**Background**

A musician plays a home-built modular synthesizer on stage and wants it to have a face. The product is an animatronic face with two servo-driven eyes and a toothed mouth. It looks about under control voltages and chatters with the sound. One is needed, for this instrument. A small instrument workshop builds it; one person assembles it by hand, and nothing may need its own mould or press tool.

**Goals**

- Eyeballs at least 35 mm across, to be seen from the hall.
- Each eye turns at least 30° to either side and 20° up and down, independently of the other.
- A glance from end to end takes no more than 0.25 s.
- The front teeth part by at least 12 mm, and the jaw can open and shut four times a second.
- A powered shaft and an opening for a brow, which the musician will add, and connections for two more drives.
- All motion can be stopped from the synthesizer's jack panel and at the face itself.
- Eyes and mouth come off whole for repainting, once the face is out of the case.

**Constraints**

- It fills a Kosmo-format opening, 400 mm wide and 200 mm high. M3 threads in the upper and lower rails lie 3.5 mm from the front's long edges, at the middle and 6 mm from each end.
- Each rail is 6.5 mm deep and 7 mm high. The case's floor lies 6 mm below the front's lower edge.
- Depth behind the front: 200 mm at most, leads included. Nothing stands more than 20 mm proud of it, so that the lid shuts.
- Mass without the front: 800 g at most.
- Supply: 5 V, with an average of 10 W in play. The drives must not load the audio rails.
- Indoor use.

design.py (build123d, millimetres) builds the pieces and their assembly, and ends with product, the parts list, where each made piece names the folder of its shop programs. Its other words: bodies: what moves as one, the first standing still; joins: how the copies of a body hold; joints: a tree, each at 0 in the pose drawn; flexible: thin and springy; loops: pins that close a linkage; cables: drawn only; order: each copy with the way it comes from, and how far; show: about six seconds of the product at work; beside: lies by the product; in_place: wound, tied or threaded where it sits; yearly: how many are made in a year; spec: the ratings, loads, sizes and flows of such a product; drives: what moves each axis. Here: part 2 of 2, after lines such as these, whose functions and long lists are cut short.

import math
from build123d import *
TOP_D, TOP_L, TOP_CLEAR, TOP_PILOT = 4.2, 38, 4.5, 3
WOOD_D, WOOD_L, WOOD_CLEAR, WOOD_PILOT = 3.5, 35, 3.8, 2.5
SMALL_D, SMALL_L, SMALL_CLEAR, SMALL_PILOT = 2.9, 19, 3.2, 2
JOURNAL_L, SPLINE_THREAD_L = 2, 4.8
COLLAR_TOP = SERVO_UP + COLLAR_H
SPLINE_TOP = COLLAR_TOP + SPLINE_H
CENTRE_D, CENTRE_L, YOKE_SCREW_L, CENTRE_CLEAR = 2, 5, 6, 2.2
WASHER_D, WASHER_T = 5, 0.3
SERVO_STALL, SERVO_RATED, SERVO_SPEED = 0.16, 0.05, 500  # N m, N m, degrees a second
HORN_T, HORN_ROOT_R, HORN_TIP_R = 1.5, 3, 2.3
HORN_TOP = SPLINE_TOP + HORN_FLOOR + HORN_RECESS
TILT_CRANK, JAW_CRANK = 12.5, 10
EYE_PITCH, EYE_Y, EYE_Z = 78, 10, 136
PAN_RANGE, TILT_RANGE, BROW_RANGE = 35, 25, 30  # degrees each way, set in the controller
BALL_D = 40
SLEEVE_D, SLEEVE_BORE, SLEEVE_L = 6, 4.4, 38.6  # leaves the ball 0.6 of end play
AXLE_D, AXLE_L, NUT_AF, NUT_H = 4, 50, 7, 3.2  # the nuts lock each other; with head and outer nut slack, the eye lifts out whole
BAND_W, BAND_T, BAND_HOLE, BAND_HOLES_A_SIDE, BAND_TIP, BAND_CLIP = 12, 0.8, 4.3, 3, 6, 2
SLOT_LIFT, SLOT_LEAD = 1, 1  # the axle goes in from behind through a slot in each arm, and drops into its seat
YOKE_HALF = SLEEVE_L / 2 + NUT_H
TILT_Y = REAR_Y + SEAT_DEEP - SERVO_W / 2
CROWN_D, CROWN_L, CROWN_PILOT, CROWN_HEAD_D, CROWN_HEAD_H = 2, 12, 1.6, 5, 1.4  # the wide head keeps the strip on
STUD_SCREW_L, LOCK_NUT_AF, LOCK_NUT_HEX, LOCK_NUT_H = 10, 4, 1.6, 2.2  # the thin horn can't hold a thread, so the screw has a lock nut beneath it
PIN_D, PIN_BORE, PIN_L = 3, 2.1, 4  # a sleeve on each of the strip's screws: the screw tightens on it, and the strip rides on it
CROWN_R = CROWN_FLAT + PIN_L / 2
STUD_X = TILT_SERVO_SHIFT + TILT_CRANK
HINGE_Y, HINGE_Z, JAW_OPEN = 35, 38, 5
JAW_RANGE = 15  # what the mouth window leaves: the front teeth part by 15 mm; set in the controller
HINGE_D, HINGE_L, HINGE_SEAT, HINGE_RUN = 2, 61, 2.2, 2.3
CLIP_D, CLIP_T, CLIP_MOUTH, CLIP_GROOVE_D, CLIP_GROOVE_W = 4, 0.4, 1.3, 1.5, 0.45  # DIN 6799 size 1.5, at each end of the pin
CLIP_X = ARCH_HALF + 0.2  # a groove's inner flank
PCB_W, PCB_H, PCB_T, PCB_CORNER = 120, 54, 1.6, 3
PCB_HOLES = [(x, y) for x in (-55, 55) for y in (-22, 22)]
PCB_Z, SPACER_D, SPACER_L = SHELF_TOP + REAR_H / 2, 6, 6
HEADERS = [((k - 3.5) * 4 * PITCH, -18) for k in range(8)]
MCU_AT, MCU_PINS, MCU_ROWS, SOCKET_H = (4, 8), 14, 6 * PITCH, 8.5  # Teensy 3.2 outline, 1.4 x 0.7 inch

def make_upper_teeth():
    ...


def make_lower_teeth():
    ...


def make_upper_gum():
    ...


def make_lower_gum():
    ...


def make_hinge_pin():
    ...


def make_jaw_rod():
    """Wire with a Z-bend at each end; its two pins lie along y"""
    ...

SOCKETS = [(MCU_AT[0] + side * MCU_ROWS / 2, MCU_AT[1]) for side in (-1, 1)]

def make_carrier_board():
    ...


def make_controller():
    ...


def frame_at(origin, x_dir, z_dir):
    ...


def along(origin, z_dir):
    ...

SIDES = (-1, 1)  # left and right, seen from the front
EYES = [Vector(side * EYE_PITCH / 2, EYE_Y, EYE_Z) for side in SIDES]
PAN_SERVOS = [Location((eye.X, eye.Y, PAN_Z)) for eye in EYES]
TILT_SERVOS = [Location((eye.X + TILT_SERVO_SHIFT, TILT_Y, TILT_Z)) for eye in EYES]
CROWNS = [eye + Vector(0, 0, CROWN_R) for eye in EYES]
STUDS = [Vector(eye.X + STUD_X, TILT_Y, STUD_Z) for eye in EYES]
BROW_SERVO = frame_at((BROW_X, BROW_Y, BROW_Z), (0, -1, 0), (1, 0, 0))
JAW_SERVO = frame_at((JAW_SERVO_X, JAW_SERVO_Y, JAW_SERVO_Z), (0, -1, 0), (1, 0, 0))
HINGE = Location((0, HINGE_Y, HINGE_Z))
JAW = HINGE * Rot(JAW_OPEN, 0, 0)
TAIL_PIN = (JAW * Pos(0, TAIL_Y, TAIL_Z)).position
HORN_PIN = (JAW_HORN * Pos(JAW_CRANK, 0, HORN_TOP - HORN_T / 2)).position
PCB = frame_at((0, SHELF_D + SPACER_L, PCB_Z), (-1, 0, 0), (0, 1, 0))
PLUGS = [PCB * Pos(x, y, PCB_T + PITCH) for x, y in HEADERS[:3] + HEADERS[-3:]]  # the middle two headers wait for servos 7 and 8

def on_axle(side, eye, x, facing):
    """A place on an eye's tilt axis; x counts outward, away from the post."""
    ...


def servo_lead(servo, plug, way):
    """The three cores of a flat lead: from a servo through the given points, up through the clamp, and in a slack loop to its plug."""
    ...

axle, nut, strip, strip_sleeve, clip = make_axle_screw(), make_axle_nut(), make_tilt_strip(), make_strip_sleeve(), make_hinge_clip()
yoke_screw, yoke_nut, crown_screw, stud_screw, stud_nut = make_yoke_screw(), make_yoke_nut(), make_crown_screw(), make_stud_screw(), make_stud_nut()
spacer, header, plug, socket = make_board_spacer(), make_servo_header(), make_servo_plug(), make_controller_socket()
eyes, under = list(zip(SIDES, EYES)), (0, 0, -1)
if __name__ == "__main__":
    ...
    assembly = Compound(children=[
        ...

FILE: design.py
        *[on_axle(side, eye, x, 1) * nut for side, eye in eyes for x in (-YOKE_HALF, SLEEVE_L / 2, YOKE_HALF + BAND_T)],  # Axle nut
        *[frame_at(crown, (STUD_X, TILT_Y - EYE_Y, 0), (0, 0, 1)) * strip for crown in CROWNS],  # Tilt strip
        *[Location(crown) * Pos(0, 0, -PIN_L / 2) * strip_sleeve for crown in CROWNS],  # Strip sleeve
        *[place * Pos(TILT_CRANK, 0, HORN_TOP) * strip_sleeve for place in TILT_SERVOS],  # Strip sleeve
        *[Location(crown) * Pos(0, 0, PIN_L / 2) * crown_screw for crown in CROWNS],  # Crown screw
        *[place * Pos(TILT_CRANK, 0, HORN_TOP + PIN_L + WASHER_T) * stud_screw for place in TILT_SERVOS],  # Stud screw
        *[place * along((TILT_CRANK, 0, HORN_TOP - HORN_T), under) * stud_nut for place in TILT_SERVOS],  # Stud nut
        HINGE * make_upper_gum(),  # Upper gum-1
        HINGE * make_upper_teeth(),  # Upper teeth-1
        JAW * make_lower_gum(),  # Lower gum-1
        JAW * make_lower_teeth(),  # Lower teeth-1
        along((-HINGE_L / 2, HINGE_Y, HINGE_Z), (1, 0, 0)) * make_hinge_pin(),  # Hinge pin-1
        *[frame_at((side * (CLIP_X + CLIP_GROOVE_W - CLIP_T), HINGE_Y, HINGE_Z), (0, -1, 0), (side, 0, 0)) * clip for side in SIDES],  # Hinge clip
        frame_at(HORN_PIN, TAIL_PIN - HORN_PIN, (TAIL_PIN - HORN_PIN).cross(Vector(1, 0, 0))) * make_jaw_rod(),  # Jaw rod-1
        PCB * make_carrier_board(),  # Carrier board-1
        *[PCB * Pos(x, y, -SPACER_L) * spacer for x, y in PCB_HOLES],  # Board spacer
        *[PCB * Pos(x, y, PCB_T) * header for x, y in HEADERS],  # Servo header
        *[place * plug for place in PLUGS],  # Servo plug
        *[PCB * Pos(x, y, PCB_T) * socket for x, y in SOCKETS],  # Controller socket
        PCB * Pos(*MCU_AT, PCB_T + SOCKET_H) * make_controller(),  # Controller-1
    ])


def copies(name, *numbers):
    return [f"{name}-{n}" for n in numbers]


def eye_bodies(n, name):
    return {f"{name} yoke": [f"{piece}-{n}" for piece in ("Servo output", "Yoke", "Yoke horn", "Yoke nut", "Washer", "Axle sleeve", "Axle screw")]
            + copies("Yoke screw", n, n + 2) + copies("Axle nut", 3 * n - 2, 3 * n - 1, 3 * n),
            f"{name} eye": [f"{piece}-{n}" for piece in ("Eyeball", "Strip sleeve", "Crown screw")],
            f"{name} horn": [f"{piece}-{n}" for piece in ("Servo horn", "Centre screw", "Stud screw", "Stud nut")] + [f"{piece}-{n + 2}" for piece in ("Servo output", "Strip sleeve", "Washer")],
            f"{name} strip": [f"Tilt strip-{n}"]}


def eye_joints(n, name):
    eye = list(EYES[n - 1])
    return [{"name": f"{name} pan", "type": "hinge", "on": "frame", "moves": f"{name} yoke", "at": eye, "axis": [0, 0, 1], "range": [-PAN_RANGE, PAN_RANGE]},
            {"name": f"{name} tilt", "type": "hinge", "on": f"{name} yoke", "moves": f"{name} eye", "at": eye, "axis": [-1, 0, 0], "range": [-TILT_RANGE, TILT_RANGE]},
            {"name": f"{name} horn", "type": "hinge", "on": "frame", "moves": f"{name} horn", "at": list((TILT_SERVOS[n - 1] * Pos(0, 0, COLLAR_TOP)).position), "axis": [0, 0, 1]},
            # The strip's rear eye is a loose pin joint that rocks about 5 degrees; its travel asks 2
            {"name": f"{name} strip", "type": "ball", "on": f"{name} horn", "moves": f"{name} strip", "at": list(STUDS[n - 1]), "axis": [0, 0, 1]}]


def drive(joint, case, output, ratio=1.0):
    return {"joint": joint, "by": [case, output], "rated": round(SERVO_RATED * ratio, 3), "peak": round(SERVO_STALL * ratio, 2), "speed": round(SERVO_SPEED / ratio)}


def look(pan, tilt, gape, brow, seconds):
    return {"move": {"left pan": pan, "right pan": pan, "left tilt": tilt, "right tilt": tilt, "jaw": gape - JAW_OPEN, "brow": brow}, "seconds": seconds}


def put(names, way, travel):
    return {"put": names, "from": way, "travel": travel}


def eye_steps(n, name):
    """The eye is built up on its axle screw, one piece at a time, and goes into the yoke whole."""
    outward, top, below = [SIDES[n - 1], 0, 0], [0, 0, 1], [0, 0, -1]
    on_screw = (f"Axle nut-{3 * n - 2}", f"Axle sleeve-{n}", f"Eyeball-{n}", f"Axle nut-{3 * n - 1}")
    return [{"group": f"{name} ball", "steps": [{"put": [f"Axle screw-{n}"]}, *[put([piece], outward, AXLE_L + 5) for piece in on_screw]]},
            {"group": f"{name} fork", "steps": [{"put": [f"Yoke horn-{n}"]}, put([f"Yoke-{n}"], top, 10), put([f"Yoke screw-{n + 2}"], top, 40), put([f"Yoke nut-{n}"], below, 10)]},
            {"group": f"{name} eye unit", "steps": [
                {"put": [f"Servo case-{n}", f"Servo output-{n}"]}, put([f"@{name} fork"], top, 10), put([f"Washer-{n}"], top, 40), put([f"Yoke screw-{n}"], top, 45),
                {"put": [f"@{name} ball"], "path": [[0, 0, SLOT_LIFT], [0, BALL_D, 0]]}, put([f"Axle nut-{3 * n}"], outward, 10)]},
            put([f"@{name} eye unit"], top, 95),
            {"group": f"{name} tilt unit", "steps": [{"put": [f"Servo case-{n + 2}", f"Servo output-{n + 2}"]}, put([f"Servo horn-{n}"], top, 10), put([f"Centre screw-{n}"], top, 10)]},
            put([f"@{name} tilt unit"], top, 55), put([f"Tilt strip-{n}"], top, 20), put(copies("Strip sleeve", n, n + 2), top, 20), put([f"Crown screw-{n}"], top, 25),
            put([f"Washer-{n + 2}"], top, 10), put([f"Stud screw-{n}"], top, 25), put([f"Stud nut-{n}"], below, 4.5)]


SERVO = "SG90 hobby servo micro 9 g, plastic gears, potentiometer feedback, 0.16 N m, 5 V 0.7 A"
# Both links' ratios change over their travel: the tilt's is taken with the eye looking ahead, and the jaw's runs from 2.1 to 2.4
TILT_RATIO, JAW_RATIO = CROWN_R / TILT_CRANK, 2.1
PLYWOOD = {"material": "plywood", "finish": "plywood"}
GUM, ENAMEL = {"material": "resin", "finish": "#a3222c plastic"}, {"material": "resin", "finish": "white plastic"}

product = {
    "name": "Animatronic synthesizer face with servo eyes and mouth",
    "yearly": 1,
    "pieces": {
        "Shelf": {"folder": "shelf", **PLYWOOD},
        "Side wall": {"folder": "side_wall", **PLYWOOD},
        "Centre post": {"folder": "centre_post", **PLYWOOD},
        "Rear board": {"folder": "rear_board", **PLYWOOD},
        "Servo block": {"folder": "servo_block", **PLYWOOD},
        "Lead clamp": {"folder": "lead_clamp", **PLYWOOD},
        "Face panel": {"folder": "face_panel", "material": "aluminium 5052-H32", "finish": "aluminium"},
        "Yoke": {"folder": "yoke", "material": "galvanised steel DX51D", "finish": "zinc steel"},
        "Eyeball": {"folder": "eyeball", "material": "PA12", "finish": "white plastic"},
        "Axle sleeve": {"folder": "axle_sleeve", "material": "stainless steel 304", "finish": "stainless steel"},
        "Tilt strip": {"folder": "tilt_strip", "material": "PA12", "finish": "white plastic", "flexible": True},
        "Upper gum": {"folder": "upper_gum", **GUM},
        "Lower gum": {"folder": "lower_gum", **GUM},
        "Upper teeth": {"folder": "upper_teeth", **ENAMEL},
        "Lower teeth": {"folder": "lower_teeth", **ENAMEL},
        "Hinge pin": {"folder": "hinge_pin", "material": "stainless steel 304", "finish": "stainless steel"},
        "Jaw rod": {"folder": "jaw_rod", "material": "spring steel", "finish": "steel"},
        "Carrier board": {"folder": "carrier_board", "material": "FR4", "finish": "green"},
        "Servo case": {"bought": SERVO, "material": "PC", "finish": "#1c339c plastic", "grams": 8.3},
        "Top servo case": {"bought": SERVO, "material": "PC", "finish": "#1c339c plastic", "grams": 8.2},
        "Servo output": {"bought": SERVO, "material": "acetal (POM)", "finish": "white plastic", "grams": 0.4,
                         "threads": [{"male": False, "d": CENTRE_D, "pitch": 0.4, "from": [0, 0, SPLINE_TOP], "to": [0, 0, SPLINE_TOP - SPLINE_THREAD_L]}]},
        "Servo horn": {"bought": "single-arm horn for a 4.8 mm 21-tooth spline", "material": "PA6", "finish": "white plastic", "grams": 0.3},
        "Yoke horn": {"bought": "single-arm horn for a 4.8 mm 21-tooth spline, short", "material": "PA6", "finish": "white plastic", "grams": 0.2},
        "Top screw": {"bought": "wafer-head wood screw 4.2 x 38, cross recess", "material": "steel", "finish": "zinc steel", "grams": 4.2,
                      "threads": [{"male": True, "d": TOP_D, "pitch": -1.8, "from": [0, 0, 0], "to": [0, 0, -TOP_L]}]},
        "Wood screw": {"bought": f"WOOD {WOOD_D}x{WOOD_L}"},
        "Small screw": {"bought": f"TAPPING {SMALL_D}x{SMALL_L}"},
        "Crown screw": {"bought": "washer-head screw for plastics 2 x 12, cross recess", "material": "steel", "finish": "zinc steel", "grams": 0.35,
                        "threads": [{"male": True, "d": CROWN_D, "pitch": -0.8, "from": [0, 0, 0], "to": [0, 0, -CROWN_L]}]},
        "Stud screw": {"bought": f"ISO7045 M{CENTRE_D}x{STUD_SCREW_L}"},
        "Stud nut": {"bought": f"ISO10511 M{CENTRE_D}"},
        "Yoke screw": {"bought": f"ISO7045 M{CENTRE_D}x{YOKE_SCREW_L}"},
        "Yoke nut": {"bought": f"ISO10511 M{CENTRE_D}"},
        "Strip sleeve": {"bought": "round spacer M2 x 4, bore 2.1, outside 3, nickel-plated brass", "material": "brass", "finish": "nickel", "grams": 0.12},
        "Hinge clip": {"bought": f"DIN6799 {CLIP_GROOVE_D}"},
        "Centre screw": {"bought": f"ISO7045 M{CENTRE_D}x{CENTRE_L}"},
        "Washer": {"bought": f"ISO7089 M{CENTRE_D}"},
        "Axle screw": {"bought": "wafer-head machine screw M4 x 50, cross recess", "material": "steel", "finish": "zinc steel", "grams": 4.5,
                       "threads": [{"male": True, "d": AXLE_D, "pitch": 0.7, "from": [0, 0, 0], "to": [0, 0, -AXLE_L]}]},
        "Axle nut": {"bought": f"ISO4032 M{AXLE_D}"},
        "Board spacer": {"bought": "round spacer M3 x 6, bore 3.2, outside 6, nylon", "material": "pa6", "finish": "natural white nylon", "grams": 0.14},
        "Servo header": {"bought": "pin header 1x3, 2.54 mm pitch, straight, 3 A", "material": "brass", "finish": "black plastic", "grams": 0.18},
        "Servo plug": {"bought": "JR plug with crimp contacts, 3 pins, 2.54 mm pitch, 3 A", "material": "PA6", "finish": "black plastic", "grams": 0.4},
        "Controller socket": {"bought": "pin header, female 1x14, 2.54 mm pitch, 8.5 mm high", "material": "brass", "finish": "black plastic", "grams": 0.6},
        "Controller": {"bought": "Teensy 3.2 microcontroller board with pins, 5 V 0.2 W", "material": "FR4", "finish": "#1d6b3a plastic", "grams": 4.5},
        "Stop switch": {"bought": "round rocker switch, on-off, snap-in for a 20.2 mm hole, 10 A", "material": "PA6", "finish": "black plastic", "grams": 5},
    },
    "bodies": {"frame": ["Shelf-1"], **eye_bodies(1, "left"), **eye_bodies(2, "right"),
               "lower jaw": ["Lower gum-1", "Lower teeth-1"], "jaw horn": ["Servo output-5", "Servo horn-3", "Centre screw-3"], "jaw rod": ["Jaw rod-1"],
               "brow shaft": ["Servo output-6"]},
    "joins": [
        *[[case, wood, "glue"] for case, wood in zip(copies("Servo case", 1, 2, 3, 4, 5), ["Shelf-1"] * 2 + ["Rear board-1"] * 2 + ["Servo block-1"])],
        ["Top servo case-1", "Centre post-1", "glue"],
        ["Upper teeth-1", "Upper gum-1", "glue"], ["Lower teeth-1", "Lower gum-1", "glue"],
        *[[name, "Hinge pin-1", "snap"] for name in copies("Hinge clip", 1, 2)],
        *[[name, "Carrier board-1", "solder"] for name in copies("Servo header", *range(1, 9)) + copies("Controller socket", 1, 2)],
        # Plugs and controller are held by sprung contacts, and pull off by hand
        *[[f"Servo plug-{k + 1}", f"Servo header-{n}", "press"] for k, n in enumerate((1, 2, 3, 6, 7, 8))],
        *[["Controller-1", name, "press"] for name in copies("Controller socket", 1, 2)],
    ],
    "joints": [
        *eye_joints(1, "left"), *eye_joints(2, "right"),
        {"name": "jaw", "type": "hinge", "on": "frame", "moves": "lower jaw", "at": list(HINGE.position), "axis": [1, 0, 0], "range": [-JAW_OPEN, JAW_RANGE - JAW_OPEN]},
        {"name": "jaw horn", "type": "hinge", "on": "frame", "moves": "jaw horn", "at": list((JAW_SERVO * Pos(0, 0, COLLAR_TOP)).position), "axis": [1, 0, 0]},
        {"name": "jaw rod", "type": "hinge", "on": "jaw horn", "moves": "jaw rod", "at": list(HORN_PIN), "axis": [1, 0, 0]},
        {"name": "brow", "type": "hinge", "on": "frame", "moves": "brow shaft", "at": list((BROW_SERVO * Pos(0, 0, COLLAR_TOP)).position), "axis": [1, 0, 0], "range": [-BROW_RANGE, BROW_RANGE]},
    ],
    "loops": [
        *[{"between": [f"{name} strip", f"{name} eye"], "type": "ball", "at": list(crown), "axis": [0, 0, 1]} for name, crown in zip(("left", "right"), CROWNS)],
        {"between": ["jaw rod", "lower jaw"], "at": list(TAIL_PIN), "axis": [1, 0, 0]},
    ],
    "drives": [
        drive("left pan", "Servo case-1", "Servo output-1"), drive("right pan", "Servo case-2", "Servo output-2"),
        # Pushing, a tilt strip bows at about 3 N (0.07 N m at the ball), well before its servo stalls; the ball needs about 0.01 N m
        drive("left tilt", "Servo case-3", "Servo output-3", TILT_RATIO), drive("right tilt", "Servo case-4", "Servo output-4", TILT_RATIO),
        drive("jaw", "Servo case-5", "Servo output-5", JAW_RATIO), drive("brow", "Top servo case-1", "Servo output-6"),
    ],
    # Supply: a separate 5 V, 6 A unit, apart from the synthesizer's audio rails, ends at screw terminal J1. Transistor Q1 blocks it if it is wired the wrong way round.
    # Servo rail, 5 V, 5.6 A with eight servos stalled: behind transistor Q2 and rocker switch SW1, either of which stops all drives. It bears the supply's whole 6 A,
    # and feeds each of the headers J3 to J10 through a resettable fuse, F2 to F9, that holds 0.75 A and trips by 1.5 A, under the 2.2 A of a lead and the 3 A of a plug.
    # Logic rail, 5 V, 0.1 A: behind the resettable 0.25 A fuse F1 and diode D3, for the controller A1. Analogue rail, 3.3 V, 10 mA: from regulator U1.
    # Each servo has its own H-bridge and potentiometer, draws 0.7 A stalled, and takes signal, 5 V and ground by one three-core 26 AWG lead:
    # right tilt J3, right pan J4, jaw J5, left pan J8, left tilt J9, top servo J10. J6 and J7 are for servos 7 and 8, which aren't fitted yet.
    # The face's panel has no sockets: it is played from the synthesizer's own jack panel, whose lead plugs into J2. That brings the control voltages for pan, tilt
    # and brow, the audio for the jaw, and a stop line, which a switch there pulls to ground to open Q2. SW1 is in the face's panel, on a two-core lead from screw terminal J11 that isn't drawn, and the trimmers are set once.
    # Each 250 mm lead is lengthened, by 200 at most, to pass the clamp and be plugged in behind the frame; the splice isn't drawn
    "cables": [
        *servo_lead(TILT_SERVOS[1], PLUGS[0], [(52, 78, 115), (68, 76, 110), (82, 76, 107), (99, 80, 104), (111, 90, 88), (116, 100, 62), (114, 112, 34), (110, 130, 8), (92, 142, 4), (64, 144, 8), (42, 130, 22), (36, 106, 40)]),
        *servo_lead(PAN_SERVOS[1], PLUGS[1], [(54, 15, 87), (62, 26, 95), (69, 35, 96), (76, 43, 85), (83, 51, 76), (106, 68, 73), (119, 78, 81), (127, 89, 84), (123, 103, 70), (107, 120, 46), (100, 138, 22), (84, 151, 7), (58, 152, 9), (32, 134, 22), (25, 106, 40)]),
        *servo_lead(JAW_SERVO, PLUGS[2], [(-29, 51, 38), (-27, 56, 24), (-14, 80, 8), (10, 98, 3), (26, 104, 3), (36, 114, 5), (27, 122, 13), (16, 116, 26), (15, 104, 41)]),
        *servo_lead(PAN_SERVOS[0], PLUGS[3], [(-24, 14, 85), (-22, 24, 96), (-24, 36, 107), (-22, 52, 119), (-18, 74, 138), (-16, 96, 144), (-13, 122, 138), (-10, 140, 116), (-10, 143, 76), (-13, 128, 47), (-15, 107, 44)]),
        *servo_lead(TILT_SERVOS[0], PLUGS[4], [(-34, 73, 115), (-38, 65, 110), (-46, 58, 103), (-55, 54, 94), (-68, 60, 84), (-76, 80, 76), (-74, 104, 68), (-58, 116, 65), (-44, 120, 55), (-31, 116, 44), (-26, 105, 45)]),
        *servo_lead(BROW_SERVO, PLUGS[5], [(-13, -1, 168), (-24, -10, 166), (-35, -14, 160), (-46, -17, 149), (-55, -17, 134), (-66, -2, 109), (-76, 18, 71), (-77, 48, 46), (-77, 100, 36), (-73, 136, 32), (-54, 140, 30), (-40, 124, 31), (-36, 105, 41)]),
    ],
    "order": [
        {"group": "upper jaw", "steps": [{"put": ["Upper gum-1"]}, put(["Upper teeth-1"], [0, 0, -1], 25)]},
        {"group": "lower jaw", "steps": [{"put": ["Lower gum-1"]}, put(["Lower teeth-1"], list(Plane(JAW).z_dir), 25)]},
        {"group": "mouth", "steps": [{"put": ["@upper jaw"]}, put(["@lower jaw"], [0, 0, -1], 30), put(["Hinge pin-1"], [1, 0, 0], 65),
                                     put(copies("Hinge clip", 1, 2), [0, 1, 0], 15)]},
        {"group": "jaw unit", "steps": [{"put": ["Servo block-1"]}, put(["Servo case-5", "Servo output-5"], [0, 0, -1], 10)]},
        {"group": "deck", "steps": [
            {"put": ["Shelf-1"]}, put(["Rear board-1"], [0, 0, 1], 20), put(["Centre post-1"], [0, 0, 1], 70),
            put(copies("Wood screw", 1, 2, 3, 4), [0, 0, -1], 40), put(["Wood screw-5"], [0, 1, 0], 40),
            put(["@jaw unit"], [0, 0, -1], 30), put(["@mouth"], [0, 0, -1], 30), put(copies("Small screw", 1, 2, 3, 4), [0, 0, -1], 50),
            # The rod is hooked into the tail and the loose horn before the horn goes on its spline
            put(["Servo horn-3"], [1, 0, 0], 10), {"put": ["Jaw rod-1"], "in_place": "threaded"}, put(["Centre screw-3"], [1, 0, 0], 10)]},
        {"put": copies("Side wall", 1, 2)}, put(["@deck"], [0, 0, 1], 60), put(copies("Top screw", 1, 2, 3, 4), [0, 0, 1], 45),
        *eye_steps(1, "left"), *eye_steps(2, "right"),
        put(["Top servo case-1", "Servo output-6"], [0, 0, 1], 20),
        {"group": "electronics", "steps": [{"put": ["Carrier board-1"]}, put(copies("Servo header", *range(1, 9)) + copies("Controller socket", 1, 2), [0, 1, 0], 15), put(["Controller-1"], [0, 1, 0], 15)]},
        put(copies("Board spacer", 1, 2, 3, 4), [0, 1, 0], 40), put(["@electronics"], [0, 1, 0], 40), put(copies("Small screw", 5, 6, 7, 8), [0, 1, 0], 35),
        put(copies("Servo plug", *range(1, 7)), [0, 1, 0], 25), put(["Lead clamp-1"], [0, 1, 0], 30), put(copies("Small screw", 9, 10), [0, 1, 0], 35),
        put(["Face panel-1"], [0, -1, 0], 40), put(["Stop switch-1"], [0, 0, 1], 40),
    ],
    # The panel and its stop switch lie on the bench, not yet on the synthesizer's rails. In the panel's working place its holes are centred on the eyes,
    # the top servo's lead is laid back behind it, and yokes and jaw clear it by about 1 at the ends of their ranges.
    "beside": ["Face panel-1", "Stop switch-1"],
    "show": [look(-PAN_RANGE, TILT_RANGE, JAW_RANGE, BROW_RANGE, 0.9), look(PAN_RANGE, TILT_RANGE, 0, -BROW_RANGE, 1),
             look(PAN_RANGE, -TILT_RANGE, JAW_RANGE, BROW_RANGE, 0.8), look(-PAN_RANGE, -TILT_RANGE, 0, -BROW_RANGE, 1),
             look(0, 0, JAW_RANGE, 0, 0.8), look(0, 0, 0, 0, 0.3), look(0, 0, JAW_RANGE, 0, 0.3), look(0, 0, 0, 0, 0.3), look(0, 0, JAW_OPEN, 0, 0.5)],
    "spec": {"grams": 800, "volts": 5, "watts": 10},
}
